**Kick-off memo: VTOL fixed-wing cargo drone**

Our customer supplies clinics on islands and in hill country. The roads are slow and there are no runways. They need an unmanned aeroplane that takes off and lands vertically, then flies on its wing. Remote sites can buy petrol, but mains power there is unreliable.

**Volume and price:** 60 aircraft a year. This is a mid-priced working machine: cost matters, but not ahead of reliability.

**Job**
- Payload 25 kg, in cartons up to 350 x 200 x 200 mm, loaded from above.
- Range 1,000 km; top speed 170 km/h.
- At least 3 minutes of hover in total per flight without recharging on the ground.

**Size and mass**
- Ready to fly, with propellers turning, it fits a stand 5.6 m wide, 4.2 m long and 1.1 m high.
- It must pass a 3.2 m hangar door after work with hand tools only.
- Empty mass target 60 kg, including everything that stays aboard except fuel and cargo.

**Loads and environment**
- 2.5 g in flight and 2 g on landing, fully loaded.
- Outdoor use in rain, with outer surfaces between -20 and +60 °C.

**Safety**
- No single action on the ground may make the propulsion live.
- A person at the aircraft and the remote operator must each be able to cut all propulsion.

**Service**
- Control actuators and motor electronics must be replaceable without cutting or unbonding the airframe.

Layout, propulsion, materials, processes and suppliers are open. Report any target that you can't meet, with your best estimate of the shortfall.

---

**Two flights in one aircraft**

Hover needs high power for minutes; cruise needs modest power for hours. At the target mass with 15 kg of fuel and 25 kg of cargo, the aircraft weighs 100 kg. With a lift-to-drag ratio of 12, cruise drag is 981 / 12 = 82 N, so 1,000 km takes 82 MJ, or 23 kWh. Lithium packs at 184 Wh/kg would weigh about 123 kg before losses. An all-battery aircraft is out.

Petrol alone fails the other way. Hover takes about 19 kW at the rotor shafts, while cruise at top speed takes about 11 kW. An engine and generator sized for hover would be carried at half load all day. So a battery lifts, and a petrol engine cruises and recharges it.

**Fixed lift rotors and a pusher**

Tilting the lift rotors would save the pusher. But a 36 x 14 inch rotor advances 0.356 m a turn, or 27 m/s at 4,600 rpm, and 170 km/h is 47 m/s. It would need variable pitch as well as a tilt drive. Four fixed rotors and a 33 x 20 inch pusher need neither: the pusher advances 55 m/s at 6,500 rpm.

The rotors sit on two booms, 1,692 mm apart. Each leans outward by 6.5°. This costs 0.6% of lift, but at 265 N the side force acts 1.02 m from the middle and gives 31 N m of yaw, on top of 13 N m of motor reaction.

**Cheap skins, metal bones**

A carbon sandwich airframe would be lighter, but 27 laminated shells per aircraft means a great deal of hand work at 60 a year. I form the shells from ASA, 1 mm thick on wing, tail and booms and 1.5 mm on the pod. The tools are simple, and the pod's sides get 2° of draft.

ASA is too flexible to carry the wing, so 6061 box spars and 7075 tubes take the loads. Laser-cut plywood ribs and frames hold the shape, and 1.5 mm plywood strips on edge stiffen the wing skins. The price is mass.

I therefore size the structure for 115 kg fully loaded, my estimate with cables.

**Where the wing comes apart**

A one-piece 5 m wing can't pass the door. A break at the centreline would put the joint at the greatest bending moment. I break it at the booms. The outer wings slide on two joiner tubes, 50 x 2 and 30 x 1 mm, and one screw locks each. The main tube is 2,840 mm long, which sets the width with the wings off.

At 2.5 g each outer wing lifts about 860 N, centred 0.76 m from its root: 650 N m. The 50 mm tube alone has a section modulus of 3,480 mm³, so it sees 190 MPa, well under 7075's yield near 500. The boom bolt's hole lies on its neutral axis. At the pod the moment reaches about 1,100 N m. A 20 x 55 x 1 mm box spar and the rear tube share it there, with about 143,000 mm⁴ in all at the holes for the joiner pins. The main tube sees about 190 MPa and the 6061 spar 210, against a yield of at least 240.

**Booms and tail**

Each boom spar is a 40 x 70 x 1.2 mm box. At 400 N of thrust, the moment at the 25 mm cable hole is 400 x 0.945 = 378 N m, and the reduced section sees about 110 MPa.

Milled hangers carry the spars on the joiner tubes. The stabiliser is screwed between the booms on two 30 mm tubes. Low fins above the booms and keels below them give tail area without much height.

**Lift power**

At 115 kg each rotor must give 1,128 / (4 x cos 6.5°) = 284 N. The 400 N peak leaves a ratio of 1.4 for control. The motors are rated at 13 N m, which suits 265 N; 284 N asks 13.9 N m, so a full load runs them on average 7% over their continuous rating, and the front pair slightly more.

Two 12-cell packs in series give 88.8 V and 22 Ah. A full load takes 19 x 1.15^1.5 = 23.4 kW at the shafts, or about 26 kW from the packs if 10% is lost on the way. At about 290 A, using 80% of the charge, hover lasts 3.6 minutes. The 450 W charger needs about 3.5 hours to put that back, so a short flight must land on what take-off left.

**Pod, cargo and fuel**

The cargo bay and the 20-litre tank meet under the wing, near the rotors' midpoint, which limits how far fuel and cargo move the balance: I estimate 126 to 234 mm behind the wing's leading edge, ahead of a neutral point near 320. The batteries in the nose balance the engine and tail. The bay is 566 mm long, and the hatch leaves about 395 mm of it open above.

The tank is rotomoulded HDPE between foam pads. An 8 mm plywood firewall with a 0.5 mm aluminium shield separates it from the engine, which hangs on four rubber isolators.

**Landing legs**

Two bows of 12 mm 7075 plate act as springs. In a level 2 g landing a front foot takes about 610 N, 0.30 m from the saddle's edge. If one side takes it all, that doubles to 1,220 N, or 366 N m. The section there is 62 x 12 mm, so the stress is then 250 MPa. Across the bolt holes just inside, 49 mm of width remains, which may see up to 310. Plate of 8 mm would see 550 and up to 700, and bend. The pusher's tips clear the ground by 107 mm with the bows unloaded.

**Control surfaces**

The surfaces are extruded ASA wedges on 3 mm steel rods. Aileron and elevator hinges are fixed at the middle and float at the ends. An aileron's outer hinge, 440 mm out, shifts about 1.4 mm against the steel over 40 °C, within 2 mm of play.

One 40 x 20 mm servo type moves everything. It gives 2.5 N m continuously and 7 N m at peak. On ailerons and elevators a 22 mm arm and a 35 mm horn raise that to 4 and 11 N m, and to about 6 and 17 at 25° up. Full up elevator at 170 km/h needs an estimated 5 N m, still to be tested.

**Leads and stopping**

The lift current passes a 400 A fuse and a contactor to a covered bus, then a 125 A fuse for each controller. Leads of 6 mm run through the wing's nose and into the boom spars. Blind-mate plugs join these and the signal leads as booms, stabiliser and outer wings slide home.

The contactor and the ignition each need both the key switch and an autopilot output. The key alone starts nothing; the key or the ground station cuts both.

**Assembly and service**

The plywood frame, with its tank, is bonded into the hull once the bows are on. The electrics follow, then the deck and the engine. The centre wing slides in sideways and is bolted down. Then come booms and stabiliser, outer wings, propellers and batteries.

Flight servos come out on their own covers, and the throttle and choke servos unscrew from the engine mount. Motor controllers drop out through screwed covers under the booms. A hand hole reaches the fuel fittings.

**Check against the brief**

The model below lacks three changes named here: stop buttons, a second tank and resized lift drives. The buttons, the drives, the bows' drop test, the hover area's width and flutter hold up its release.

- Volume of 60 a year: not shown. Forming and laser cutting suit it (60 x 27 = 1,620 shells), but the hours of bonding and fitting must be worked out. Price: still to be costed.
- Payload: one carton of the largest size fits, but not two: side by side or stacked they need 400 mm, and the pod is 396 mm wide and 368 mm high above the cargo floor. The customer must say whether 25 kg of their goods then packs into the bay ahead of the second tank. Lifting 25 kg with a full tank takes the lift motors over their continuous rating, so it needs the resized drives, then a test.
- Range: missed; I estimate 850 km, to be flown. The tank can't grow in its bay, so a second one of 8 litres must go behind the largest carton (20 x 1,000 / 850 = 23.5, plus a fifth for added weight and error, makes 28). That adds about 7 kg at take-off and shifts the balance, which must be worked out again.
- 170 km/h: to be tested. Estimated thrust and drag are both about 175 N, so there is no margin, and the second tank adds weight. If the test falls short, a stronger engine or a better-matched pusher must be worked out.
- Hover: 3.6 minutes calculated against 3, or 3.3 with the second tank full (3.6 x (115 / 122)^1.5) and less in thin air; to be tested.
- Stand: about 5.02 x 3.64 x 0.94 m with the pusher turning, against 5.6 x 4.2 x 1.1 m. Met.
- Door: 2.84 m with the outer wings off, against 3.2 m. Met.
- Empty mass: missed. I estimate 70 kg without cables and about 75 kg with them. Does the customer accept this and what the changes add, or want dearer carbon shells?
- 2.5 g in flight: to be tested. The wing's tubes and spars stay below yield by calculation, but the centre spar by only 5% with the second tank full (its 7 kg in the pod add about 93 N m: 210 x 1,193 / 1,100 = 228 MPa against 240), so they and the bonded joints need a proof load.
- 2 g landing: to be tested. Even if one side takes it all, the bows stay below yield by calculation: up to 310 MPa, or 330 with the second tank full (310 x 122 / 115), against nearly 500. But they are 3.4 times as stiff as 8 mm plate ((12 / 8)^3), and stiffer bows hit harder, so they and their seats in the hull need a drop test, level and on one side.
- Temperature: to be tested. The hinges have the play, but at +60 °C wing skins bonded at 20 °C would try to grow 0.3% more than the aluminium spars, about the strain at which I expect them to buckle. They are therefore bonded at 40 °C, which halves this but strains the bonds more at -20 °C. Lift squeezes the upper skins too, so a wing must be tested under load at both temperatures. Rain: drains are provided; to be tested.
- Safety: the single-action rule and the remote cut are met. The local cut is missed while the lift rotors turn: the key works, but it lies only about 0.2 m inboard of a front rotor's disc. Each wing tip, over 1 m from the discs, must get a stop button in the key's circuit, wired through wing plugs with more contacts, two to a wire, so that no single loose one cuts the power in flight. This puts about 13 m of wire in the circuit of each of the key's poles, which must be sized so that the contactor and the ignition still get their 6 V.
- Actuators and motor electronics: met.

Three weak spots remain. Thin air leaves the lift motors no reserve, the loss of one rotor ends controlled hover, and flutter has not been worked out. The autopilot therefore confines hover and the change to and from wing flight to ground closed to people, as wide as a fall can reach; that width is still to be worked out. The lift drives, from packs to rotors, must be resized for a full load at the highest clinic, and flutter must be calculated and vibration-tested before any flight.

design.py (build123d, millimetres) builds the pieces and their assembly, and ends with product, the parts list, where each made piece names the folder of its shop programs. Its other words: bodies: what moves as one, the first standing still; joins: how the copies of a body hold; joints: a tree, each at 0 in the pose drawn; loops: pins that close a linkage; cables: drawn only; order: each copy with the way it comes from, and how far; show: about six seconds of the product at work; carries: the load of its use; yearly: how many are made in a year; spec: the ratings, loads, sizes and flows of such a product; drives: what moves each axis; tools: tool points with their payload; balances: it walks, flies, swims or balances. Part 1 of 5:

FILE: design.py
"""Hybrid lift-plus-cruise cargo drone: four lift rotors on two booms, a petrol pusher, twin fins.

x runs toward the left wing tip, y aft from the wing's leading edge, z up from the floor.
Handed pieces are drawn for one side and mirrored.
"""
import math
from bisect import bisect
from functools import cache
from typing import NamedTuple

from build123d import *


class Panel(NamedTuple):
    """A straight-tapered lifting surface: x along its span, y aft, z = 0 on its chord plane."""
    root: tuple  # x, leading edge, trailing edge, height above the chord, depth below it
    tip: tuple
    noses: tuple  # proportions of the four nose radii, above and below
    wedges: tuple  # slope of the flat run to the trailing edge, above and below


class Flap(NamedTuple):
    """A control surface along a panel's trailing edge."""
    panel: Panel
    middle: float  # x of its middle at the trailing edge
    length: float
    radius: float  # of its nose, about the hinge
    hinges: tuple  # from its middle
    link: float  # plane of the pushrod, from its middle
    horn: float  # from the hinge down to the pushrod's pivot


SKIN, POD_WALL = 1, 1.5
BOND = 0.1  # glue line
SEAM = 0.08  # each half shell ends this far from its parting plane
GAP = 0.5  # between a shell and what passes through it
LAND = 0.45  # height at which a skin's trailing edge is cut
PRINTED_EDGE = 1.5  # thickness of a printed trailing edge
DRAFT, SKIRT = 2, 6
PLY, WEB = 6, 4
PLAY, FIT, WOOD_PLAY = 0.2, 0.3, 1  # machined; cut or printed, then bonded; sliding in plywood

# Wing
NOSE_TURNS = (0, 35, 60, 78, 90)
CAMBERED, FLAT, SYMMETRIC = (14, 55, 170, 450), (10, 14, 30, 120), (6, 22, 80, 560)
WING_Z, INCIDENCE, CHORD = 630, 2, 590
BOOM_X, HANGER_W, HANGER_BAY = 846, 20, 22
ROOT_X, TIP_X = BOOM_X - HANGER_BAY / 2, 2430
ROOT_SECTION, TIP_SECTION = (0, CHORD, 60, 18.5), (50, 492, 46, 13.6)
CENTRE = Panel((BOND - ROOT_X, *ROOT_SECTION), (ROOT_X - BOND, *ROOT_SECTION), (CAMBERED, FLAT), (10, INCIDENCE))
OUTER = CENTRE._replace(root=(ROOT_X + GAP, *ROOT_SECTION), tip=(TIP_X, *TIP_SECTION))
WING_BOTTOM = WING_Z - CHORD * math.sin(math.radians(INCIDENCE))
TIP_ROWS = ((0, 50, 492, 1, 0), (22, 50, 488, 0.99, 0), (44, 52, 470, 0.9, 3), (62, 88, 436, 0.45, 16))  # out, edges, share of thickness, rise
TIP_HOLLOW = ((-1, 1, 1), (22, 1, 0.99), (40, 0.96, 0.8), (54, 0.87, 0.3))  # out, shares of its length and height
TIP_RIDGE, TIP_MOUTH_Y = (250, 13), (60, 85, 130, 190, 260, 340, 410)
LAMP_POD = (57, 162, 290, 35, 16)  # out from the tip rib, front, rear, height, radius
SPAR_W, SPAR_H, BOX_WALL, BOX_R = 20, 40, 1.5, 2
SPAR_AT, CENTRE_SPAR_AT, CENTRE_SPAR = (150, 16), (150, 21), (SPAR_W, 55, 1)
SPAR_HOLE, SPAR_HOLE_PITCH, SPAR_HOLES = 25, 35, ((990, 6), (1640, 4), (1895, 9), (2250, 9))  # lighten the outer spar: middle and count of each row
MAIN_TUBE, REAR_TUBE = (50, 2, 2840), (30, 1, 2300)  # diameter, wall, length
SOCKET_PLAY, SOCKET_WALL = 0.1, 0.7  # the outer wings slide on the joiners in bonded tubes
MAIN_AT, REAR_AT = (195, 21.5), (360, 15)
CENTRE_RIB_X = (300, 570, ROOT_X - BOND - PLY / 2)
OUTER_RIB_X = (ROOT_X + HANGER_BAY + BOND + PLY / 2, 1120, 1390, 1720, 2070, TIP_X - PLY / 2)
OUTER_MID = (OUTER_RIB_X[0] + OUTER_RIB_X[-1]) / 2
CENTRE_WEB_Y = 500
STIFFENER_T, STIFFENER_H, STIFFENER_TIP, STAB_STIFFENER_H = 1.5, 15, 8, 10  # plywood strips on edge keep the skins from buckling
CENTRE_STIFFENERS = (*((1, y) for y in (55, 95, 133, 174, 215, 255, 297, 340)), (-1, 240))  # side and y at the root
OUTER_STIFFENERS = (*((1, y) for y in (65, 115, 170, 220, 272, 325)), (-1, 240))
HAUNCH_SLOPE = 35  # of a rib's lower chord where it rises over a stiffener
WING_NOSE = (12, 0.8)  # a tube behind the leading edge's seam: diameter, wall
SADDLE_X, SADDLE_T, SADDLE_TAP, WING_BOLT_Y = 55, 15, 27, (106, 472)
SADDLE_WINDOWS = ((257, 334), (384, 452))  # the rib is solid round the seat of the joiner's pin
SADDLE_HOLE = (118, 30, 25)  # lightens the saddle rib's nose: y, z, diameter
JOINER_PIN, JOINER_PIN_SLOPE, JOINER_PIN_SEAT = (8, 70), 35, 38
CROSS_HOLE, LOAD_RIB_T = 8.2, 3
WING_LOCK_W, WING_LOCK_HOLE = 24, 6.5
WING_LOCK_X = OUTER_RIB_X[1] + (PLY + WING_LOCK_W) / 2
CABLE_Y, CABLE_X, CABLE_HOLE = 88, 100, 25
DOCK_Z, BOOM_DOCK, WING_DOCK, WING_DOCK_Y = 634, (64, 28), (12, 26), 30  # plugs that mate as the booms and the wings slide home
DOCK_L, DOCK_NOSE, DOCK_RIM = 20, 8, 1.5
GNSS_AT, GNSS_D, GNSS_BASE, GNSS_PITCH, GNSS_FLANGE = (2274, 258), 56, 5, 46, 2
PATCH_AT, PATCH, PATCH_LEAD = ((74, 298), (-38, 410)), (58, 54, 3), 18

# Tail
FIN_Z, FIN_CANT = 598, 14
FIN_ROOT = (1635, 2151, 22, 22)
FIN = Panel((0, *FIN_ROOT), (208, 2099, 2330, 12, 12), (SYMMETRIC, SYMMETRIC), (5.2, 5.2))
KEEL = FIN._replace(root=(PLAY, *FIN_ROOT), tip=(247, 1958, 2146, 10, 10))
STAB_Y, STAB_Z, STAB_INCIDENCE, STAB_HALF = 1693, 574, -1.5, 797
STAB_SECTION = (0, 468, 25.5, 25.5)
STAB = Panel((-STAB_HALF, *STAB_SECTION), (STAB_HALF, *STAB_SECTION), FIN.noses, (4.7, 4.7))
STAB_TUBE, STAB_TUBE_AT = (30, 0.8, 2 * BOOM_X - SPAR_W), ((78, -1), (178, -3))
STAB_STIFFENERS, STAB_NOSE = ((1, 128), (-1, 128), (1, 262)), (7, 1)
TAIL_DOCK_X, TAIL_DOCK_D = BOOM_X - 22, 10  # the elevator's lead plugs in as the stabiliser meets the keel
STAB_RIB_X, STAB_CABLE_Y = (130, 490, STAB_HALF - WEB / 2), 245
DRAIN_D, STAB_DRAINS = 5, ((-640, 280), (0, 108), (640, 280))
KEEL_DRAIN_Y = 2060
PLUG_D, PLUG_L = STAB_TUBE[0] - 2 * STAB_TUBE[1] - 0.1, 12
CAP_T, FIN_VENT = 3, (105, 2085, 6)
FIN_ROOT_Y, FIN_ROOT_H = (1700, 2030), 12.5

# Control surfaces and their linkages
AILERON = Flap(OUTER, 1830, 1000, 11.5, (-440, 0, 440), 60, 35)
ELEVATOR = Flap(STAB, 398, 793, 11.5, (-340, 0, 340), -60, 35)
RUDDER = Flap(FIN, 86, 204, 7, (-52, 66), -84, 22)
FLAP_WALL, HORN_FOOT = 0.8, 50
HINGE_ROD, HINGE_REACH, HINGE_W, HINGE_SLOT, SHROUD, FLAP_GAP = 3, 17, 6, 6.6, 5.5, 1.5
FLOATING_SLOT = 10
ARM, LINK, HORN_W, PILOT = 22, 80, 6, 2.3
SERVO_L, SERVO_W, SERVO_UP, SERVO_DOWN, SERVO_AXIS = 40.4, 20, 10, 26.7, 10.1  # standard 40 x 20 servo
SERVO_MID, SERVO_EAR, SERVO_PITCH = SERVO_AXIS - SERVO_L / 2, 2.5, (49.5, 10)
ARM_TOP, SHOULDER = 16.5, 4
SERVO_SEAT = ARM_TOP + SHOULDER / 2  # from the pushrod's plane
BAY_AT, BAY, BAY_RIM, TRAY_T, FIN_BAY_TILT = (23, SERVO_MID - LINK), (52, 66), 11, 2, 2.5

# Booms: y, half width, bottom, top, fullness
BOOM = ((-900, 0, 586, 586, 2.4), (-894, 17, 566, 602, 2.6), (-878, 27, 543, 613, 2.9), (-840, 31, 519, 617, 3.2), (-760, 31, 509, 617, 3.8),
        (-500, 31, 506, 618, 4), (-220, 31, 502, 620, 4), (-80, 31, 500, 632, 4.2), (0, 31, 499, 654, 4.6),
        (70, 31, 499, 672, 4.8), (200, 31, 498, 664, 4.4), (480, 31, 499, 632, 4), (700, 31, 502, 624, 3.8),
        (1200, 31, 511, 614, 3.8), (1440, 30, 515, 611, 3.4), (1680, 27, 523, 607, 2.6), (1820, 22, 530, 603, 2.4),
        (1980, 12, 540, 598, 2.4))
BOOM_SEAM_Y, BOOM_END_Y = 640, 1900
BOOM_SPAR_W, BOOM_SPAR_H, BOOM_WALL, BOOM_SPAR_Z, BOOM_SPAR_Y = 40, 70, 1.2, 560, (-880, 1420)
BOOM_SPAR_TOP, BOOM_SPAR_BOTTOM = BOOM_SPAR_Z + BOOM_SPAR_H / 2, BOOM_SPAR_Z - BOOM_SPAR_H / 2
FORMER_Y = (-794, -420, -100, BOOM_SEAM_Y, 1080, 1540)
POST_Y, POST_Z = (1280, 1915), 571.5
POST_TOP = POST_Z + SPAR_H / 2
POST_BOLTS, FIN_SCREW_Y = ((1304, 562), (1391, 581)), (1725, 1890)
POST_BUSH, POST_WASHER = (8, 1.3, BOOM_SPAR_W - 2 * BOOM_WALL - BOND), 2
ESC_Y, ESC, ESC_PITCH = (-650, 886), (160, 62, 22), (145, 50)
HANGER_PITCH, HANGER_RIM, HANGER_FLAT, TAP_DEPTH, TAP_DRILLED, LEAD_IN = (40, 26), 5.5, 8.5, 13, 16.5, 0.8
DOUBLER_W, DOUBLER_T, DOUBLER_END = 35, 4, 13
ESC_SLOT, COVER_L, COVER_PITCH, COVER_WALL, COVER_TOP = (25, 8, 25), 264, 244, 1.4, BOOM_SPAR_BOTTOM - 1

# Lift drives
MOTOR_Y, MOTOR_Z, MOTOR_CANT = (-857, 1191), 623, 6.5
MOTOR_D, MOTOR_H, MOTOR_PCD = 134, 57, 60
MOUNT, MOUNT_R, MOUNT_T, MOUNT_PAD, MOUNT_PITCH, MOUNT_BORE = 58, 8, 6, (32, 48), 32, 16
SLEEVE_L, SLEEVE_HOLE = 35, MOUNT_BORE + 2
MOUNT_SILL = 607  # the boom shell is open above this, under each motor
ROTOR_D, ROTOR_HUB, ROTOR_PCD, CLAMP_T = 914, 16, 30, 4
ROTOR_ANGLES = (46, -45, -46, 44)  # front left, rear left, front right, rear right
ROTOR_ROWS = ((0.02, 42, 14, 0, 0), (0.1, 38, 13, 3, 0), (0.18, 47, 11, 10, 1), (0.28, 62, 9, 16, 3), (0.4, 70, 8, 16, 5),
              (0.55, 66, 7, 13, 5), (0.7, 57, 6, 11, 3), (0.85, 46, 4.5, 9, 1), (1, 28, 3, 8, 0))  # share of radius, chord, thickness, pitch, lag

# Pod: y, half width, bottom, top, fullness
POD_MID = 444
POD = ((-1100, 0, 444, 444, 2.2), (-1084, 46, 393, 497, 2.3), (-1040, 93, 351, 545, 2.4), (-950, 146, 313, 598, 2.4),
       (-800, 188, 283, 652, 2.4), (-600, 198, 266, 682, 2.4), (-350, 190, 262, 686, 2.4), (-50, 178, 262, 684, 2.4),
       (200, 170, 262, 669, 2.4), (470, 158, 290, 638, 2.7), (640, 134, 322, 623, 3.2))
HATCH_Y, POD_END = -40, 640
DECK_GAP = 2  # round the wing, which flexes
HATCH_SCREW_Y, HATCH_SCREW_Z, HATCH_LEAN = (-820, -120), 459, 3
FRAME_Y, FIREWALL_T, SHIELD_T = (-960, -446, 126, 446, 631), 8, 0.5  # front faces
FLOOR_Z = (360, 318, 318, 360)  # tops of the battery, cargo and tank floors and the rear shelf
TENON_W, TENON_X, STRINGER_W = 28, (22, 60), 20
LOOM_X, LOOM_Z = 141, 462
HOOP_W, SEAL_W, SEAL_T, SEAL_SQUEEZE = 14, 4, 4, 1  # a foam seal on the stringers, the sill and the hoop presses on the hatch
AIR_HOLE, INLETS, OUTLETS = 25, ((-30, -905), (0, -905), (30, -905)), ((-70, 600), (-34, 600), (34, 600), (70, 600))  # in the belly
SCOOP, SCOOP_Y, SCOOP_Z, SCOOP_WALL = (104, 68), -945, 289, 4.5  # stout enough to lift the nose by
DRAINS, VENT_Y = (-460, -300, 0, 200), 600
ACCESS, ACCESS_AT, ACCESS_RIM, ACCESS_DRILL, ACCESS_T = (120, 56), (541, 400), 10, 50, (1.6, 7)  # hand hole to the fuel fittings, on the right
GROMMET_AT, GROMMET_D = ((88, 500), (-88, 500)), 14  # potted with fire sealant round their leads
BEAM, BEAM_T, BEAM_L, BEAM_BOLT_PITCH, BEAM_BOLT_DROP = 40, 4, 150, 26, 26
BEAM_BOLT_X = [x + s * BEAM_BOLT_PITCH / 2 for x in (-SADDLE_X, SADDLE_X) for s in (-1, 1)]  # a pair under each saddle rib
BEAM_HOLES = [(s * SPAR_HOLE_PITCH / 2, (BEAM + BEAM_T) / 2, SPAR_HOLE) for s in (-1, 1)]  # lighten both legs between the pairs
BOW_Y, BOW_TOP, BOW_FLAT = (-187, 543), (258, 292), (112, 101)
BOW_T, BOW_W, BOW_R, BOW_ANGLE, BOW_PITCH = 12, (62, 48), 192, 72, (64, 32)  # thick enough for a 2 g landing on one side
FOOT_L, FOOT_W, FOOT_WALL, FOOT_SOCKET, SOLE = 50, 55, 2.4, 24, 4
PAD, BOW_NUT_Z, NUT_PLATE = (110, 56), 32, (84, 52, 4)
KEELSON_X, KEELSON_TENON, KEELSON_TENON_Z, HALVING, BILGE_W = PAD[0] / 2 + BOND + PLY / 2, 20, 293, 14, 240
BILGE_Y = [BOW_Y[0] + s * (PAD[1] / 2 + BOND + PLY / 2) for s in (-1, 1)]
PITOT_Z, PITOT_L = 423, 216
PITOT_BLOCK, PITOT_SEAT = (28, 22), 1.4
PITOT_SPIGOTS = ((1.3, -42), (-1.3, -32))  # total and static pressure: x and end
TANK, TANK_R, TANK_WALL = (256, 304, 286), (55, 12), 3  # 20 litres
TANK_Y, TANK_Z = (FRAME_Y[2] + PLY + FRAME_Y[3]) / 2, FLOOR_Z[2] + TANK[2] / 2
TANK_PAD, TANK_PAD_PITCH = (20, 170, 7), (206, FRAME_Y[3] - FRAME_Y[2] - PLY)  # squeezed to 5
TANK_PORTS = ((-40, 535), (40, 535), (0, 535))  # feed, fill, vent
TANK_HOLE, TANK_GROMMET_WALL = 10, 3.4  # its pipe squeezes the grommet's wall to 3
PIPE_D, PIPE_WALL, PIPE_STUB, PIPE_R = 4, 0.5, 18, 16  # feed and vent pipes, for hose of 3 bore
VENT_KNEE, VENT_SLOPE, VENT_RISE = 14, 45, 63  # the vent pipe ends just under the tank's roof
CLUNK_D, CLUNK_L, CLUNK_BARB = 9, 28, 8  # passes the tank's hole
FUEL_VALVE_AT, FLOW_METER_AT = (-92, 415), (-85, 520)
PACK, PACK_Y, STRAP_T, STRAP_W = (92, 206, 130), -585, 1.5, 30
PACK_POCKET = (PACK[0] + 3, PACK[1] + 6)  # takes packs at the top of their tolerance
PACK_PITCH, STRAP_PITCH = PACK_POCKET[0] + PLY, PACK[1] + 40
STRAP_PAD, STRAP_GAP, FENCE_PAD = (STRAP_W, 100, 10), 7, (PLY, 160, 2.5)
STRAP_HAT = (PACK[1] / 2 + STRAP_GAP, PACK[2] + STRAP_GAP - PLY, STRAP_PITCH / 2 + 10)  # half its span, its height, half its length
TRAY, TRAY_Y, DAMPER_PITCH = (180, 196, 2), -835, (160, 176)
BOARD, BOARD_Y, BOARD_PITCH, STANDOFF = (146, 104, 2), 44, (136, 60), 8
ROTORS = ("front left rotor", "rear left rotor", "front right rotor", "rear right rotor")
CONTROLS = ("left aileron", "left elevator", "left rudder", "throttle", "right aileron", "right elevator", "right rudder", "choke")
HEADERS = {  # latched sockets on the carrier board; each kind of lead has its own pattern of pins
    **{name: (56 - 16 * k, 44) for k, name in enumerate(CONTROLS)},
    **{name: (54 - 15 * k, 18) for k, name in enumerate(ROTORS)}, "left lamps": (-8, 18), "right lamps": (-22, 18),
    "power unit": (-61, 14), "avionics battery": (-61, -12), "arming switch": (-54, -44), "contactor": (-33, -44), "engine": (-12, -44), "data": (12, -44),
    "radio": (38, -44), "modem": (54, -44), "autopilot": (30, 0),
}
BUS_AT, BUS_BLOCK, BUS_BASE, BUS_WALL = (138, -555), (63, 140, 5), 11, 1.5
BUS_POSTS_X, BUS_ROWS, BUS_PITCH, BUS_W, BUS_T = (-23, -6, 24), 6, 22, 14, 3  # minus bar, fuses' far ends, plus bar
BUS_COVER_H, BUS_MOUTH, BUS_FLANGE, FUSE_T, LUG_REACH, LUG_H = 66, 20, 10, 1.5, 11, 18
FEET_T = PLY + STRAP_T  # of the units that are screwed down
CONTACTOR_AT, CONTACTOR_PITCH, CHARGER_FUSE_AT, PRECHARGE_AT = (128, -678), 58, (160, -678), (130, -735)
MAIN_FUSE_AT, MAIN_FUSE_PITCH, POWER_UNIT_AT, POWER_UNIT_PITCH, BACKUP_AT = (118, -808), 90, (-130, -530), 126, (-130, -675)
IGNITION_Z, IGNITION_PITCH, IGNITION_DROP, PACK_PLUG_X = 370, 96, 10, 31
LASHING_Y, LASHING_X, CARGO_HOLE, CARGO_HOLE_Y = (-320, -40), 105, 80, (-385, -265, -105, 45)
RANGEFINDER_Y, SWITCH_Y, FILLER_Y, PANEL_Z = -520, -700, 540, 412

# Engine
ENGINE_Z, ISOLATOR, ISOLATOR_PITCH, DAMPER = 522, (25, 20, 6), (112, 96), (15, 15, 4)
PLATE_T, ENGINE_PCD, WASHER_T, LOCK_T = 6, 76, 1.6, 0.5
PLATE_Y = FRAME_Y[4] + FIREWALL_T + SHIELD_T + ISOLATOR[1]
CYLINDERS = ((1, 104), (1, 177), (-1, 96), (-1, 169))  # side, and distance from the mounting face
CARB_AFT, CARB_DROP = 146, 105
BRACKET, BRACKET_X, BRACKET_T, BRACKET_R, BRACKET_HOLES = (88, 23, 32), 28.5, 3, 4, ((43, -8), (43, 8))
BRACKET_SERVO = CARB_AFT - LINK + SERVO_MID
PROP_SEAT, PROP_D, PROP_HUB, PROP_PCD = 288, 830, 28, 32
PROP_ROWS = ((0.02, 44, 24, 0, 0), (0.1, 42, 21, 8, 0), (0.2, 46, 16, 28, 0), (0.32, 56, 12, 32, 0), (0.47, 61, 9, 25, 0),
             (0.62, 57, 7, 20, 0), (0.77, 47, 6, 16, 0), (0.9, 33, 4, 13, 0), (1, 14, 3, 12, 0))

LOW = (Align.CENTER, Align.CENTER, Align.MIN)
HIGH = (Align.CENTER, Align.CENTER, Align.MAX)
BED = Rot(0, 0, 45) * Rot(0, -90, 0)  # long printed fairings stand on their flat face, across the bed's diagonal

WING_AT = Pos(0, 0, WING_Z) * Rot(-INCIDENCE, 0, 0)
STAB_AT = Pos(0, STAB_Y, STAB_Z) * Rot(-STAB_INCIDENCE, 0, 0)
BOOM_AT = Pos(BOOM_X, 0, 0)
FIN_AT = Pos(0, 0, FIN_Z) * Rot(0, FIN_CANT - 90, 0)  # on the boom; the fin's +z looks inboard
KEEL_AT = Pos(0, 0, FIN_Z) * Rot(0, 90, 0)  # on the boom; the keel's +z looks outboard
MOTOR_AT = Pos(0, 0, BOOM_SPAR_TOP) * Rot(0, MOTOR_CANT, 0) * Pos(0, 0, MOTOR_Z - BOOM_SPAR_TOP)  # on the boom
MOUNT_FOOT = MOTOR_AT.inverse() * Pos(0, 0, BOOM_SPAR_TOP)
SERVO_AT = Plane((SERVO_SEAT, -LINK, 0), (0, 1, 0), (-1, 0, 0)).location  # from the hinge, in the pushrod's plane
ENGINE_AT = Pos(0, PLATE_Y + PLATE_T, ENGINE_Z) * Rot(-90, 0, 0)  # the engine's z runs aft, its y down


def sin(degrees):
    return math.sin(math.radians(degrees))


def cos(degrees):
    return math.cos(math.radians(degrees))


def tan(degrees):
    return math.tan(math.radians(degrees))


def point(place, x=0, y=0, z=0):
    return (place * Pos(x, y, z)).position


def facing(at, way):
    """A place at a point, with its z along a direction."""
    return Plane(origin=at, z_dir=way).location


def grid(pitch, at=(0, 0)):
    return [(at[0] + i * pitch[0] / 2, at[1] + j * pitch[1] / 2) for i in (-1, 1) for j in (-1, 1)]


def ring(diameter, count, start=0):
    return [(diameter / 2 * cos(start + 360 * k / count), diameter / 2 * sin(start + 360 * k / count)) for k in range(count)]


def crossing(function, a, b):
    """Where a function changes its sign between a and b."""
    first = function(a) > 0
    for _ in range(24):
        middle = (a + b) / 2
        a, b = (middle, b) if (function(middle) > 0) == first else (a, middle)
    return (a + b) / 2


def other_hand(piece, about=Plane.YZ):
    with BuildPart() as other:
        add(piece)
        mirror(about=about, mode=Mode.REPLACE)
    return other.part


# ---------------------------------------------------------------- aerofoils

def flank(panel, x, side, wall=0):
    """One side of a section, wall inside the surface: five tangent arcs (centre y, centre z, radius, from, to),
    and the y at which the flat run behind them meets the chord."""
    span = panel.tip[0] - panel.root[0]
    _, lead, trail, *heights = (a + (b - a) * (x - panel.root[0]) / span for a, b in zip(panel.root, panel.tip))
    height, wedge = heights[side < 0], panel.wedges[side < 0]
    nose = list(zip(panel.noses[side < 0], NOSE_TURNS, NOSE_TURNS[1:]))
    rise = sum(r * (sin(b) - sin(a)) for r, a, b in nose)
    y, z, arcs = lead + wall * math.hypot(1, (panel.tip[1] - panel.root[1]) / span), 0, []
    for share, a, b in nose:
        r = share * height / rise - wall
        arcs.append((y + r * cos(a), z - r * sin(a), r, a, b))
        y, z = y + r * (cos(a) - cos(b)), z + r * (sin(b) - sin(a))
    end = trail - wall / sin(wedge)
    r = (end - y - z / tan(wedge)) / tan(wedge / 2)
    return [*arcs, (y, z - r, r, 90, 90 + wedge)], end


def depth(panel, x, y, side, wall=0):
    """How far that side of the section lies from the chord at y."""
    arcs, end = flank(panel, x, side, wall)
    for cy, cz, r, _, b in arcs:
        if y <= cy - r * cos(b):
            return cz + math.sqrt(max(r * r - (y - cy) ** 2, 0))
    return (end - y) * tan(panel.wedges[side < 0])


def flank_edges(panel, x, side, wall=0, first=0, last=0):
    """The flank as edges, from the height first at the nose to the height last at the tail."""
    arcs, end = flank(panel, x, side, wall)
    edges = []
    for cy, cz, r, a, b in arcs:
        a = a or math.degrees(math.asin(first / r))
        edges.append(Edge.make_three_point_arc(*((x, cy - r * cos(t), side * (cz + r * sin(t))) for t in (a, (a + b) / 2, b))))
    return [*edges, Edge.make_line(edges[-1] @ 1, (x, end - last / tan(panel.wedges[side < 0]), side * last))]


def lines(*corners):
    return [Edge.make_line(a, b) for a, b in zip(corners, corners[1:])]


def aerofoil(panel, x, wall=0, printed=False):
    lands = [PRINTED_EDGE * tan(wedge) / sum(map(tan, panel.wedges)) if printed else LAND for wedge in panel.wedges]
    upper, lower = (flank_edges(panel, x, side, wall, last=land) for side, land in zip((1, -1), lands))
    a, b = upper[-1] @ 1, lower[-1] @ 1
    return Wire([*upper, Edge.make_bezier(a, a + (0, 1, 0), b + (0, 1, 0), b) if printed else Edge.make_line(a, b), *lower[::-1]])


def panel_body(panel, x0, x1, wall=0):
    return Solid.make_loft([aerofoil(panel, x, wall) for x in (x0, x1)], ruled=True)


def panel_skin(panel, side, start=None):
    sections = []
    for x in (panel.root[0] if start is None else start, panel.tip[0]):
        outer, inner = flank_edges(panel, x, side, 0, SEAM, LAND), flank_edges(panel, x, side, SKIN, SEAM, SEAM)
        tail = outer[-1] @ 1
        sections.append(Wire([*outer, *lines(tail, (x, tail.Y, side * SEAM), inner[-1] @ 1), *inner[::-1], *lines(inner[0] @ 0, outer[0] @ 0)]))
    return Solid.make_loft(sections, ruled=True)


def rib_outline(panel, x, front, rear, lean=0):
    """The room inside the skins at x, between two y, as a flat sketch (y, z)."""
    with BuildSketch() as outline:
        add(Plane.YZ.offset(x).to_local_coords(Face(aerofoil(panel, x, SKIN + BOND))))
        Polygon((front, -90), (rear - 90 * tan(lean), -90), (rear + 90 * tan(lean), 90), (front, 90), align=None, mode=Mode.INTERSECT)
    return outline.sketch


def rib_window(panel, x, front, rear, rim, top_rim=None, notch=None):
    """notch: the y of a stiffener on the lower skin, which the rib's lower chord bridges on a haunch."""
    bottom = [(front, rim), (rear, rim)]
    if notch:
        haunch = stiffener_height(panel, x) + PLY
        bottom[:1] = (front, haunch), (notch + PLY, haunch), (notch + PLY + (haunch - rim) / tan(HAUNCH_SLOPE), rim)
    corners = [(y, height - depth(panel, x, y, -1)) for y, height in bottom] + [(y, depth(panel, x, y, 1) - (top_rim or rim)) for y in (rear, front)]
    with BuildSketch() as window:
        Polygon(*corners, align=None)
        fillet(window.vertices(), 4)
    return window.sketch


def stiffener_at(panel, side, root_y, x):
    """Under a skin at x, on the straight line of the surface that starts at root_y: x along that line, z into the skin."""
    def spot(at):
        cy, cz, r, _, _ = flank(panel, at, side, SKIN + BOND)[0][k]
        return Vector(at, cy - r * cos(turn), side * (cz + r * sin(turn))) + run

    arcs = flank(panel, panel.root[0], side, SKIN + BOND)[0]
    k = min(sum(root_y > cy - r * cos(b) for cy, _, r, _, b in arcs), len(arcs) - 1)
    cy, _, r, _, last = arcs[k]
    turn = math.degrees(math.acos(max((cy - root_y) / r, cos(last))))
    run = Vector(0, 1, side / tan(turn)) * (root_y - cy + r * cos(turn))
    return Plane(spot(x), spot(x + 1) - spot(x), (spot(x + 1) - spot(x)).cross(Vector(0, sin(turn), side * cos(turn))) * side).location


def stiffener_height(panel, x):
    share = (x - OUTER.root[0]) / (TIP_X - OUTER.root[0]) if panel is OUTER else 0
    return STAB_STIFFENER_H if panel is STAB else STIFFENER_H + (STIFFENER_TIP - STIFFENER_H) * share


def framing(panel):
    """A panel's stiffeners and its nose tube."""
    return {CENTRE: (CENTRE_STIFFENERS, WING_NOSE), OUTER: (OUTER_STIFFENERS, WING_NOSE), STAB: (STAB_STIFFENERS, STAB_NOSE)}[panel]


def nose_tube_at(panel, x):
    def centre(at):
        return Vector(at, (flank_edges(panel, at, 1, SKIN + BOND)[0] @ 0).Y + framing(panel)[1][0] / 2)

    return Plane(centre(x), centre(x + 1) - centre(x), (0, 0, 1)).location


def rib_notches(panel, x):
    """For the stiffeners and the nose tube, as a flat sketch (y, z)."""
    stiffeners, (diameter, _) = framing(panel)
    with BuildSketch() as notches:
        for seat in (Plane(stiffener_at(panel, *at, x)) for at in stiffeners):
            with Locations(Location((seat.origin.Y, seat.origin.Z), math.degrees(math.atan2(seat.z_dir.Z, seat.z_dir.Y)))):
                Rectangle(2 * stiffener_height(panel, x) + FIT, STIFFENER_T + FIT)
        with Locations((nose_tube_at(panel, x).position.Y, 0)):
            Circle((diameter + FIT) / 2)
            with Locations((diameter / 4, 0)):
                Rectangle(diameter, 3 * diameter, align=(Align.MAX, Align.CENTER))
    return notches.sketch


def flap_shape(flap):
    """The hinge's sweep, the droop of the flap's middle plane, its half angle, and its chord behind the hinge."""
    panel = flap.panel
    sweep = math.degrees(math.atan2(panel.tip[2] - panel.root[2], panel.tip[0] - panel.root[0]))
    upper, lower = (math.degrees(math.atan(tan(wedge) / cos(sweep))) for wedge in panel.wedges)
    return sweep, (upper - lower) / 2, (upper + lower) / 2, flap.radius / sin((upper + lower) / 2)


def hinge_at(flap):
    """The middle of the hinge line on its panel: x along the hinge, y through the trailing edge."""
    sweep, droop, _, chord = flap_shape(flap)
    return Pos(flap.middle, flank(flap.panel, flap.middle, 1)[1]) * Rot(0, 0, sweep) * Rot(-droop, 0, 0) * Pos(0, -chord)


def horn_at(flap):
    """On the hinge in the pushrod's plane, with -z square to the skin that carries the horn."""
    return hinge_at(flap) * Pos(flap.link, 0) * Rot(0, 180 * (flap is RUDDER), 0) * Rot(flap_shape(flap)[2], 0, 0)


def horn_pivot(flap):
    """(y, z) of the pushrod's pivot on the horn, from the hinge."""
    return math.sqrt(LINK ** 2 - (flap.horn - ARM) ** 2) - LINK, -flap.horn


def servo_angle(flap, angle):
    """How far the servo turns to move the flap by that angle."""
    pivot = Vector(*horn_pivot(flap)).rotate(Axis.Z, angle)
    return math.trunc(10 * crossing(lambda turn: (pivot - Vector(ARM * sin(turn) - LINK, -ARM * cos(turn))).length - LINK, -60, 60)) / 10


def rod_at(flap):
    """The same place, with -y toward the servo; a rudder's servo lies on the fin's middle plane."""
    return horn_at(flap) * Rot(-flap_shape(flap)[2] * (flap is RUDDER), 0, 0)


def servo_at(flap):
    """The same again, turned about the servo's shaft until the servo lies along the skin."""
    return rod_at(flap) * Pos(0, -LINK) * Rot(FIN_BAY_TILT * (flap is RUDDER), 0, 0) * Pos(0, LINK)


def bay_at(flap):
    """The middle of the seat for the servo's tray, with z pointing into the panel."""
    return servo_at(flap) * Pos(*BAY_AT, -AILERON.radius)


def in_plan(flap, at):
    return Location((at.X, at.Y), flap_shape(flap)[0])


def flap_bay(flap, side):
    """What is cut from a skin for the flap, seen from above."""
    with BuildSketch() as bay:
        with Locations(in_plan(flap, point(hinge_at(flap), 0, -SHROUD, side * flap.radius))):
            RectangleRounded(flap.length + 2 * FLAP_GAP, flap_shape(flap)[3] + 20, 2, align=(Align.CENTER, Align.MIN))
    return bay.sketch


def servo_window(flap, tilt=0, rim=0):
    with BuildSketch() as window:
        with Locations(in_plan(flap, point(Rot(tilt, 0, 0) * bay_at(flap)))):
            RectangleRounded(BAY[0] + 2 * rim, BAY[1] + 2 * rim, 4)
    return window.sketch


def trimmed(shell, cuts, plane=Plane.XY):
    """A formed shell less the flat outlines that are routed through it."""
    with BuildPart() as piece:
        add(shell)
        for cut in cuts:
            extrude(plane * cut, amount=800, both=True, mode=Mode.SUBTRACT)
    return piece.part


def discs(*holes):
    """Round holes (u, v, diameter) as one sketch."""
    with BuildSketch() as sketch:
        for u, v, diameter in holes:
            with Locations((u, v)):
                Circle(diameter / 2)
    return sketch.sketch


# ---------------------------------------------------------------- pod and boom surfaces

@cache
def fairing_curves(rows):
    """Knots and slopes of curves through the rows that never overshoot; the knots crowd toward the nose, which rounds it."""
    knots = [math.sqrt(row[0] - rows[0][0]) for row in rows]
    rates = [[(v - u) / (q - p) for u, v in zip(a, b)] for a, b, p, q in zip(rows, rows[1:], knots, knots[1:])]
    return knots, [rates[0], *([2 * p * q / (p + q) if p * q > 0 else 0 for p, q in zip(a, b)] for a, b in zip(rates, rates[1:])), rates[-1]]


def station(rows, y):
    """Half width, bottom, top and fullness at y."""
    knots, slopes = fairing_curves(rows)
    u = math.sqrt(max(y - rows[0][0], 0))
    k = min(bisect(knots, u), len(knots) - 1) - 1
    h = knots[k + 1] - knots[k]
    t = (u - knots[k]) / h
    return [(1 + 2 * t) * (1 - t) ** 2 * a + t * (1 - t) ** 2 * h * p + t * t * (3 - 2 * t) * b + t * t * (t - 1) * h * q
            for a, b, p, q in zip(rows[k], rows[k + 1], slopes[k], slopes[k + 1])][1:]


def outside(rows, side, y, turn):
    """A point of a half shell; turn runs from 0 to 180, rim to rim. The pod parts level, a boom upright."""
    half, low, high, n = station(rows, y)
    reach = (abs(cos(turn)) ** n + abs(sin(turn)) ** n) ** (-1 / n)
    u, v = cos(turn) * reach, sin(turn) * reach
    if rows is POD:
        rise = v * (high - POD_MID if side > 0 else POD_MID - low)
        return Vector((half - rise * tan(DRAFT)) * u, y, POD_MID + side * rise)
    return Vector(side * half * v, y, (low + high) / 2 + ((high - low) / 2 - half * v * tan(DRAFT)) * u)


def outward(rows, side, y, turn):
    here = outside(rows, side, y, turn)
    across = outside(rows, side, y, turn + 0.05) - here if turn % 180 else pull_of(rows, side) * cos(turn)
    return (outside(rows, side, y + 0.01, turn) - here).normalized().cross(across.normalized()).normalized() * (side if rows is POD else -side)


def surface(rows, side, y, turn, wall=0):
    """The point at y that lies wall under the outside, measured square to it."""
    source, spot = y, outside(rows, side, y, turn)
    for _ in range(3 if wall else 0):
        normal = outward(rows, side, source, turn)
        spot, source = outside(rows, side, source, turn) - normal * wall, y + wall * normal.Y
    return Vector(spot.X, y, spot.Z)


def arch(rows, side, y, wall=0):
    return [surface(rows, side, y, 7.5 * k, wall) for k in range(25)]


def curve(points):
    return Edge.make_spline(points, parameters=list(range(len(points))))


def pull_of(rows, side):
    return Vector(0, 0, side) if rows is POD else Vector(side, 0, 0)


def arches(rows, side, y0, y1, wall=0):
    """The sections that half of the pod or a boom is lofted through, crowded toward both ends."""
    start, count, seam = max(y0, rows[0][0] + wall + 0.2), round((y1 - y0) / (25 if rows is POD else 16)) + 16, pull_of(rows, side) * SEAM
    sections = [arch(rows, side, start + (y1 - start) * sin(90 * k / count) ** 2, wall) for k in range(count + 1)]
    return [curve([first + seam, *middle, last + seam]) for first, *middle, last in sections]


@cache
def half_body(rows, side, y0, y1, wall):
    """The room that lies wall under a half shell, on a flared skirt that reaches past the parting."""
    sections, skirt = [], pull_of(rows, side) * -SKIRT
    for a in arches(rows, side, y0, y1, wall):
        flare = (a @ 1 - a @ 0).normalized() * SKIRT * tan(2 * DRAFT)
        sections.append(Wire([a, *lines(a @ 1, a @ 1 + skirt + flare, a @ 0 + skirt - flare, a @ 0)]))
    return Solid.make_loft(sections)


def half_shell(rows, side, y0, y1, wall):
    pairs = list(zip(arches(rows, side, y0, y1), arches(rows, side, y0, y1, wall)))
    sections = [Wire([a, *lines(a @ 1, b @ 1), b, *lines(b @ 0, a @ 0)]) for a, b in pairs]
    a, b = pairs[0]
    front = sections[:1] if y0 > rows[0][0] else [Wire([a]).close(), Wire([b]).close(), Wire.make_polygon([a @ 0, a @ 1, b @ 1, b @ 0])]
    return Solid(Shell([*Shell.make_loft(sections).faces(), *map(Face, [*front, sections[-1]])]))


def pod_turn(y, z, wall=0):
    """The half and the turn at which the pod's left side passes the height z."""
    side = 1 if z > POD_MID else -1
    return side, y, crossing(lambda turn: surface(POD, side, y, turn, wall).Z - z, 0, 90)


def pod_half_width(y, z, wall=0):
    return surface(POD, *pod_turn(y, z, wall), wall).X


def on_pod(y, z):
    """A place on the pod's left side, with z pointing out of it."""
    return facing(outside(POD, *pod_turn(y, z)), outward(POD, *pod_turn(y, z)))


def inner_outline(rows, y0, y1):
    """The outline (x, z) of a frame that fits inside the shells from y0 to y1."""
    wall = (POD_WALL if rows is POD else SKIN) + BOND
    middle = Vector(0, POD_MID if rows is POD else sum(station(rows, y0)[1:3]) / 2)
    halves = [[min((Vector(p.X, p.Z) for p in pair), key=lambda p: (p - middle).length)
               for pair in zip(arch(rows, side, y0, wall), arch(rows, side, y1, wall))] for side in (1, -1)]
    ends = [(halves[0][k] + halves[1][k]) / 2 for k in (0, -1)]
    return Face(Wire([curve([ends[0], *half[1:-1], ends[1]]) for half in halves]))


# ---------------------------------------------------------------- pod shells

def hull_holes():
    """(place on the outside, diameter) of the holes for the bows, the long driver, the sensors, air, water, the switch and the filler."""
    belly = [(x, y, 6.6) for at in BOW_Y for x, y in grid(BOW_PITCH, (0, at))]
    belly += [(x, WING_BOLT_Y[1], 15) for x in (-SADDLE_X, SADDLE_X)] + [(0, RANGEFINDER_Y, 20), *((0, y, 8) for y in (*DRAINS, VENT_Y))]
    belly += [(*at, AIR_HOLE) for at in INLETS + OUTLETS]
    holes = [(Pos(x, y, belly_z(x, y)) * Rot(180, 0, 0), d) for x, y, d in belly]
    return holes + [(pitot_at(), 6.5), *((place, 12.5) for place in panel_fittings()), *((place, 3.4) for place in access_screws())]


def belly_z(x, y, wall=0):
    return surface(POD, -1, y, crossing(lambda turn: surface(POD, -1, y, turn, wall).X - x, 0, 180), wall).Z


def panel_fittings():
    """The arming switch on the right, the filler on the left."""
    return mirrored(on_pod(SWITCH_Y, PANEL_Z)), on_pod(FILLER_Y, PANEL_Z)


def access_at():
    """The middle of the hand hole: x aft, z straight out to the right."""
    return Plane((-pod_half_width(*ACCESS_AT), *ACCESS_AT), (0, 1, 0), (-1, 0, 0)).location


def access_plunges():
    """The hull is too long for the router, so the hand hole is two rows of flat-bottomed plunges"""
    return [((ACCESS[0] - ACCESS_DRILL) * (k / 5 - 0.5), s * (ACCESS[1] - ACCESS_DRILL) / 2, ACCESS_DRILL) for s in (-1, 1) for k in range(6)]


def access_screws():
    return [mirrored(on_pod(*at)) for at in grid((ACCESS[0] + 4, ACCESS[1] - 8), ACCESS_AT)]


def hatch_holes():
    return [(place, 4.5) for place in both([on_pod(y, HATCH_SCREW_Z) for y in HATCH_SCREW_Y])]


def pitot_at():
    return facing((0, crossing(lambda y: station(POD, y)[1] - PITOT_Z, POD[0][0], POD[2][0]), PITOT_Z), (0, -1, 0))


def drilled(shell, holes, reach=7):
    with BuildPart() as piece:
        add(shell)
        for place, diameter in holes:
            with Locations(place):
                Cylinder(diameter / 2, 2 * reach, mode=Mode.SUBTRACT)
    return piece.part


def make_hull():
    with BuildPart() as hull:
        add(drilled(half_shell(POD, -1, POD[0][0], POD_END, POD_WALL), hull_holes(), 9))
        extrude(access_at() * discs(*access_plunges()), amount=20, both=True, mode=Mode.SUBTRACT)
    return hull.part


def hull_patch(outline, inner, outer, hole):
    """Over the hand hole, what lies between two depths under the hull's outside."""
    ends = ACCESS_AT[0] - 90, ACCESS_AT[0] + 90
    with BuildPart() as patch:
        extrude(access_at() * outline, amount=30, both=True)
        add(half_body(POD, -1, *ends, outer), mode=Mode.INTERSECT)
        add(half_body(POD, -1, *ends, inner), mode=Mode.SUBTRACT)
    return drilled(patch.part, [(place, hole) for place in access_screws()], 12)


def access_outline():
    return RectangleRounded(ACCESS[0] + 2 * ACCESS_RIM, ACCESS[1] + 2 * ACCESS_RIM, ACCESS_RIM)


def make_access_panel():
    return hull_patch(access_outline(), -BOND / 2, -ACCESS_T[0], 3.4)


def make_access_frame():
    return hull_patch(access_outline() - RectangleRounded(*ACCESS, ACCESS_DRILL / 2), POD_WALL + ACCESS_T[1], POD_WALL + BOND, PILOT)


def make_air_scoop():
    """Under the chin, open to the front: its air passes the packs and the power unit, sweeps the fuel bay and leaves by the belly."""
    def hood(wall):
        with BuildPart() as body:
            with BuildSketch(Plane.YZ):
                rear = SCOOP_Y + SCOOP[1] - wall
                Polygon((SCOOP_Y - wall, SCOOP_Z + wall), (rear, SCOOP_Z + wall), (rear, SCOOP_Z + 40), (SCOOP_Y - wall, SCOOP_Z + 40), align=None)
            extrude(amount=SCOOP[0] / 2 - 2 * wall, both=True)
            chamfer(body.edges().filter_by(Axis.Y).group_by(Axis.Z)[0], 3)
            if wall:  # vanes between the inlets
                with Locations(*((x / 2, y, SCOOP_Z) for x, y in INLETS[::2])):
                    Box(wall, 2 * SCOOP[1], 40, align=LOW, mode=Mode.SUBTRACT)
        return body.part

    outer, room = hood(0), hood(SCOOP_WALL)
    with BuildPart() as scoop:
        add(outer)
        add(room, mode=Mode.SUBTRACT)
        add(half_body(POD, -1, SCOOP_Y - 20, SCOOP_Y + SCOOP[1] + 20, -BOND), mode=Mode.SUBTRACT)
    return scoop.part


def make_hatch():
    return drilled(half_shell(POD, 1, POD[0][0], HATCH_Y - GAP, POD_WALL), hatch_holes())


def deck_opening():
    """Seen from above: where the wing passes through the deck."""
    def rim(side, y, wall):
        at = point(WING_AT, 0, y, side * depth(CENTRE, 0, y, side, -DECK_GAP))
        return Vector(pod_half_width(at.Y, at.Z, wall), at.Y)

    def headroom(y):
        at = point(WING_AT, 0, y, depth(CENTRE, 0, y, 1, -DECK_GAP))
        return surface(POD, 1, at.Y, 90, POD_WALL).Z - at.Z

    front, rear = crossing(headroom, 0, 200), crossing(headroom, 200, CHORD)
    over_nose = [rim(1, front * share, POD_WALL) for share in (1, 0.95, 0.8, 0.6, 0.4, 0.22, 0.1, 0.03)]
    under = [rim(-1, y, 0) for y in (-DECK_GAP, 3, 12, 35, 80, 150, 250, 350, 450, 530, CHORD)]
    over_tail = [rim(1, rear + (CHORD - rear) * share, POD_WALL) for share in (1, 0.7, 0.4, 0.18, 0.05, 0)]
    start, end = Vector(0, over_nose[0].Y), Vector(0, over_tail[-1].Y)
    with BuildSketch() as opening:
        with BuildLine():
            Spline(start, *over_nose[1:], *under)
            Line(under[-1], over_tail[0])
            Spline(*over_tail[:-1], end)
            Line(end, start)
        make_face()
        with Locations((under[-1] + over_tail[0]) / 2):
            Circle((under[-1] - over_tail[0]).length / 2 + 1)
        mirror(about=Plane.YZ)
    return opening.sketch


def make_deck():
    return trimmed(half_shell(POD, 1, HATCH_Y, POD_END, POD_WALL), [deck_opening()])


# ---------------------------------------------------------------- wing skins and tips

def under_wing(x, y):
    """A place on the wing's flat bottom, in the wing's own frame, with z pointing down."""
    return WING_AT.inverse() * Pos(x, y, WING_BOTTOM) * Rot(180, 0, 0)


def centre_skin_holes():
    bolts = [(under_wing(x, y), 9) for x in (-SADDLE_X, SADDLE_X) for y in WING_BOLT_Y]
    return bolts + [(under_wing(x, CABLE_Y), CABLE_HOLE) for x in (-CABLE_X, CABLE_X)]


def patch_holes():
    return [(on_wing(CENTRE, x, y - PATCH_LEAD), 12) for x, y in PATCH_AT]


def make_centre_upper_skin():
    return drilled(panel_skin(CENTRE, 1), patch_holes())


def make_centre_lower_skin():
    return drilled(panel_skin(CENTRE, -1), centre_skin_holes())


def wing_lock_at():
    """Under the main tube, on the outer wing's bottom, with z pointing down."""
    y = MAIN_AT[0] + (MAIN_AT[1] + depth(OUTER, WING_LOCK_X, MAIN_AT[0], -1)) * tan(INCIDENCE)
    return Pos(WING_LOCK_X, y, -depth(OUTER, WING_LOCK_X, y, -1)) * Rot(180 + INCIDENCE, 0, 0)


def outer_lower_cuts():
    with BuildSketch() as notch:  # for the boom's hangers and cables
        with Locations((BOOM_X - GAP, 225)):
            RectangleRounded(HANGER_BAY + 3, 350, 2.4)
    return [flap_bay(AILERON, -1), servo_window(AILERON), notch.sketch]


def make_left_upper_skin():
    return trimmed(panel_skin(OUTER, 1), [flap_bay(AILERON, 1), discs((*GNSS_AT, 10))])


def make_right_upper_skin():
    return other_hand(trimmed(panel_skin(OUTER, 1), [flap_bay(AILERON, 1)]))


@cache
def make_left_lower_skin():
    return drilled(trimmed(panel_skin(OUTER, -1), outer_lower_cuts()), [(wing_lock_at(), 5.5)])


def make_right_lower_skin():
    return other_hand(make_left_lower_skin())


def tip_section(row):
    out, lead, trail, share, rise = row
    section = (lead, trail, *(share * height for height in TIP_SECTION[2:]))
    wedges = [wedge * share * (TIP_SECTION[1] - TIP_SECTION[0]) / (trail - lead) for wedge in OUTER.wedges]
    return aerofoil(Panel((0, *section), (1, *section), OUTER.noses, wedges), out, printed=True).moved(Pos(0, 0, rise))

@cache
def make_left_wing_tip():
    out, front, rear, height, radius = LAMP_POD
    with BuildPart() as tip:
        add(Solid.make_loft([tip_section(row) for row in TIP_ROWS]))
        with BuildPart() as lamp_pod:
            with BuildSketch(Plane.XZ.offset(-rear)):
                SlotCenterPoint((out - radius, height - radius / 2), (out, height), 2 * radius)
            extrude(amount=rear - front)
            fillet(lamp_pod.edges().filter_by(Axis.Y, reverse=True), radius / 2)
        mouth = [(y - TIP_RIDGE[0], s * depth(OUTER, TIP_X, y, s, 2.4) - TIP_RIDGE[1]) for s in (1, -1) for y in TIP_MOUTH_Y[::s]]
        hollow = [Wire.make_polygon([(x, TIP_RIDGE[0] + y * long, TIP_RIDGE[1] + z * high) for y, z in mouth]) for x, long, high in TIP_HOLLOW]
        add(Solid.make_loft(hollow, ruled=True), mode=Mode.SUBTRACT)
        with Locations(*lamp_seats()):
            Cylinder(5 + FIT / 2, 24, mode=Mode.SUBTRACT)
            Cylinder(7.5, 90, align=LOW, mode=Mode.SUBTRACT)
        with Locations(*lamp_ways()):
            Cylinder(3.5, 44, align=HIGH, mode=Mode.SUBTRACT)
    return on_bed(tip.part)


def make_right_wing_tip():
    return other_hand(make_left_wing_tip())


def lamp_seats():
    out, front, rear, height, radius = LAMP_POD
    return facing((out, front, height), (0, -1, 0)), facing((out + radius, rear - 25, height), (1, 0, 0))


def lamp_ways():
    """From behind each lamp into the hollow of the tip, along -z."""
    return [Pos(point(seat, z=-9)) * Rot(0, 60, 0) for seat in lamp_seats()]


def on_bed(piece):
    with BuildPart() as laid:
        add(piece.solid().transform_shape(Matrix(BED.wrapped.Transformation())))
    return laid.part


# ---------------------------------------------------------------- boom shells

def wing_notch():
    """Seen from the side (y, z): where the wing lies in a boom. Its tail is eased downward for the cutter"""
    upper, lower = flank_edges(CENTRE, 0, 1, -GAP, last=LAND), flank_edges(CENTRE, 0, -1, -GAP, last=3)
    tail = upper[-1] @ 1
    relief = Edge.make_tangent_arc(tail, upper[-1] % 1, tail + Vector(0, -0.6, -6.6))
    outline = Wire([*upper, relief, *lines(relief @ 1, lower[-1] @ 1), *lower[::-1]])
    return Plane.YZ.to_local_coords(WING_AT * Face(outline))


def motor_notch(y):
    with BuildSketch() as notch:
        with Locations((y, MOUNT_SILL)):
            RectangleRounded(MOUNT + 4, 30, 3.5, align=(Align.CENTER, Align.MIN))
    return notch.sketch


@cache
def fin_notch():
    """Seen from the side (y, z): where the boom runs out on the fin and the keel."""
    def clearance(y, turn):
        room = []
        for p in (surface(BOOM, 1, y, turn, wall) for wall in (0, SKIN)):
            up = p.Z - FIN_Z
            half = depth(FIN, up - 5, y + 2, 1) if up > 0 else depth(KEEL, -up, y + 2, 1)
            room.append(p.X - half - GAP - max(up, 0) * tan(FIN_CANT) if half else 1)
        return min(room)

    top, *rim, bottom = (surface(BOOM, 1, crossing(lambda y: clearance(y, turn), FORMER_Y[-1], BOOM_END_Y), turn, SKIN)
                         for turn in (0, *range(18, 163, 8), 180))
    with BuildSketch() as notch:
        with BuildLine():
            add(curve([Vector(p.Y, p.Z) for p in rim]))
            FilletPolyline((rim[0].Y, rim[0].Z), (top.Y - 4, rim[0].Z), (top.Y - 4, top.Z + 15), (BOOM_END_Y + 20, top.Z + 15),
                           (BOOM_END_Y + 20, bottom.Z - 15), (bottom.Y - 4, bottom.Z - 15), (bottom.Y - 4, rim[-1].Z), (rim[-1].Y, rim[-1].Z), radius=3.2)
        make_face()
    return notch.sketch


def stab_tube_spots():
    return [(p.Y, p.Z) for p in (point(STAB_AT, 0, *at) for at in STAB_TUBE_AT)]


def cover_notch(y):
    with BuildSketch() as notch:
        with Locations((y, COVER_TOP + 1)):
            RectangleRounded(COVER_L + 3, 34, 3.2, align=(Align.CENTER, Align.MAX))
    return notch.sketch


def boom_cuts(rear):
    return [cover_notch(ESC_Y[rear]), motor_notch(MOTOR_Y[rear]), fin_notch() if rear else wing_notch()]


def key_holes(rear):
    """(place, diameter) in the belly seam: a key reaches the screws of the motor mounts and the hangers, and water runs out."""
    return [(facing((0, y, station(BOOM, y)[1]), (0, 0, -1)), 12) for y in spar_top_screws() if (y > BOOM_SEAM_Y) == rear]


def boom_holes(rear, inner):
    """(y, z, diameter): the controllers' and the tail post's screws are reached from the inboard side."""
    holes = [(*at, 8) for at in grid(ESC_PITCH, (ESC_Y[rear], BOOM_SPAR_Z))] + [(*at, 11) for at in POST_BOLTS] * rear if inner else []
    return holes + [(*stab_tube_spots()[0], STAB_TUBE[0] + 1 if inner else 10)] * rear


def boom_ends(rear):
    return (BOOM_SEAM_Y + PLAY, BOOM_END_Y) if rear else (BOOM[0][0], BOOM_SEAM_Y - PLAY)


@cache
def boom_blank(rear):
    return drilled(trimmed(half_shell(BOOM, 1, *boom_ends(rear), SKIN), boom_cuts(rear), Plane.YZ), key_holes(rear), 12)


@cache
def boom_shell(rear, inner):
    """The half that looks toward +x: outboard on the left boom, inboard on the right."""
    holes = boom_holes(rear, inner)
    return trimmed(boom_blank(rear), [discs(*holes)] if holes else [], Plane.YZ)


def make_left_fore_outer_shell():
    return boom_shell(rear=False, inner=False)


def make_right_fore_outer_shell():
    return other_hand(make_left_fore_outer_shell())


def make_right_fore_inner_shell():
    return boom_shell(rear=False, inner=True)


def make_left_fore_inner_shell():
    return other_hand(make_right_fore_inner_shell())


def make_left_aft_outer_shell():
    return boom_shell(rear=True, inner=False)


def make_right_aft_outer_shell():
    return other_hand(make_left_aft_outer_shell())


def make_right_aft_inner_shell():
    return boom_shell(rear=True, inner=True)


def make_left_aft_inner_shell():
    return other_hand(make_right_aft_inner_shell())


# ---------------------------------------------------------------- tail skins

def fin_cuts(side):
    def root(y):
        """The fin leans, so its root is routed on a curve."""
        return max(-side * depth(FIN, 0, y, side, wall) * tan(FIN_CANT) for wall in (0, SKIN)) + PLAY, y

    lead, trail = FIN_ROOT[:2]
    with BuildSketch() as foot:
        with BuildLine():
            edge = Spline((PLAY, lead - 8), *(root(lead + aft) for aft in (4, 14, 30, 60, 110, 180, 270, 390)), (PLAY, trail + 6))
            FilletPolyline(edge @ 1, (PLAY, trail + 12), (-12, trail + 12), (-12, lead - 30), (PLAY, lead - 30), edge @ 0, radius=2)
        make_face()
    return [discs(FIN_VENT) if side > 0 else servo_window(RUDDER, rim=BAY_RIM + GAP), foot.sketch, flap_bay(RUDDER, side)]


@cache
def fin_skin(side):
    return trimmed(panel_skin(FIN, side, start=-8), fin_cuts(side))


def make_left_fin_inner_skin():
    return fin_skin(1)


def make_left_fin_outer_skin():
    return fin_skin(-1)


def make_right_fin_inner_skin():
    return other_hand(fin_skin(1))


def make_right_fin_outer_skin():
    return other_hand(fin_skin(-1))


def post_notch():
    with BuildSketch() as notch:
        with Locations((0, FIN_ROOT[0])):
            RectangleRounded(2 * (FIN_Z - POST_TOP + SPAR_H + 1), 190, 3.5)
    return notch.sketch


def keel_holes(side):
    """(x, y, diameter): the stabiliser's tubes and lead come in from inboard, their screws from outboard."""
    lead = point(STAB_AT, 0, STAB_CABLE_Y)
    return [(FIN_Z - z, y, 10 if side > 0 else STAB_TUBE[0] + 1) for y, z in stab_tube_spots()] + [(FIN_Z - lead.Z, lead.Y, TAIL_DOCK_D + PLAY)] * (side < 0)


@cache
def keel_skin(side):
    return trimmed(panel_skin(KEEL, side), [post_notch(), discs(*keel_holes(side))])


def make_left_keel_inner_skin():
    return keel_skin(-1)


def make_left_keel_outer_skin():
    return keel_skin(1)


def make_right_keel_inner_skin():
    return other_hand(keel_skin(-1))


def make_right_keel_outer_skin():
    return other_hand(keel_skin(1))


def end_cap(panel):
    with BuildPart() as cap:
        extrude(Face(aerofoil(panel, panel.tip[0] + BOND)), amount=CAP_T, dir=(1, 0, 0))
    return cap.part


def make_fin_cap():
    return end_cap(FIN)


def make_keel_cap():
    """Rain that gets into the fin and the keel runs out here."""
    return trimmed(end_cap(KEEL), [discs((KEEL_DRAIN_Y, 0, DRAIN_D))], Plane.YZ)


def stab_tilt():
    """The lower skin leans so much when it lies on its two edges to be routed."""
    rear = hinge_at(ELEVATOR).position.Y - SHROUD
    return math.degrees(math.atan2(depth(STAB, 0, rear, -1, SKIN), rear))


def stab_cuts():
    window = servo_window(ELEVATOR, stab_tilt())
    return [window, window.mirror(Plane.YZ)]


def stab_skin(side):
    with BuildPart() as skin:
        add(trimmed(panel_skin(STAB, side), [*stab_cuts(), discs(*((*at, DRAIN_D) for at in STAB_DRAINS))] if side < 0 else [], Plane(Rot(-stab_tilt(), 0, 0))))
        split(bisect_by=Plane.XZ.offset(SHROUD - hinge_at(ELEVATOR).position.Y))
    return skin.part


def make_stabiliser_upper_skin():
    return stab_skin(1)


def make_stabiliser_lower_skin():
    return stab_skin(-1)


@cache
def make_left_tail_fairing():
    """Carries the stabiliser's section on to the boom, the keel and the fin."""
    here = (STAB_AT * Pos(STAB_HALF + BOND, 0)).inverse() * BOOM_AT
    with BuildPart() as fairing:
        extrude(Face(aerofoil(STAB, 0, printed=True)), amount=BOOM_X - STAB_HALF - 3, dir=(1, 0, 0))
        add(here * KEEL_AT * panel_body(KEEL, -12, 80, -GAP), mode=Mode.SUBTRACT)
        add(here * FIN_AT * panel_body(FIN, -6, 40, -GAP), mode=Mode.SUBTRACT)
        add(here * half_body(BOOM, -1, FORMER_Y[-1], BOOM_END_Y + 60, -GAP), mode=Mode.SUBTRACT)
        holes = discs(*((*at, STAB_TUBE[0] + 2 * PLAY) for at in STAB_TUBE_AT), (STAB_CABLE_Y, 0, TAIL_DOCK_D + FIT))
        extrude(Plane.YZ * holes, amount=60, mode=Mode.SUBTRACT)
        for front, rear in ((24, 58), (98, 158), (198, 234), (256, 350)):
            extrude(Plane.YZ * rib_window(STAB, 0, front, rear, 3), amount=60, dir=(1, 0, 0), mode=Mode.SUBTRACT)
    return on_bed(fairing.solids().sort_by(SortBy.VOLUME)[-1])


def make_right_tail_fairing():
    return other_hand(make_left_tail_fairing())


# ---------------------------------------------------------------- landing bows

def bow_leg(k):
    """Length of the straight between a bow's arc and the sole of its foot."""
    return (BOW_TOP[k] - SOLE - BOW_T - BOW_R * (1 - cos(BOW_ANGLE))) / sin(BOW_ANGLE)


def bow_width(k, z):
    return BOW_W[0] + (BOW_W[0] - BOW_W[1]) * z / BOW_TOP[k]
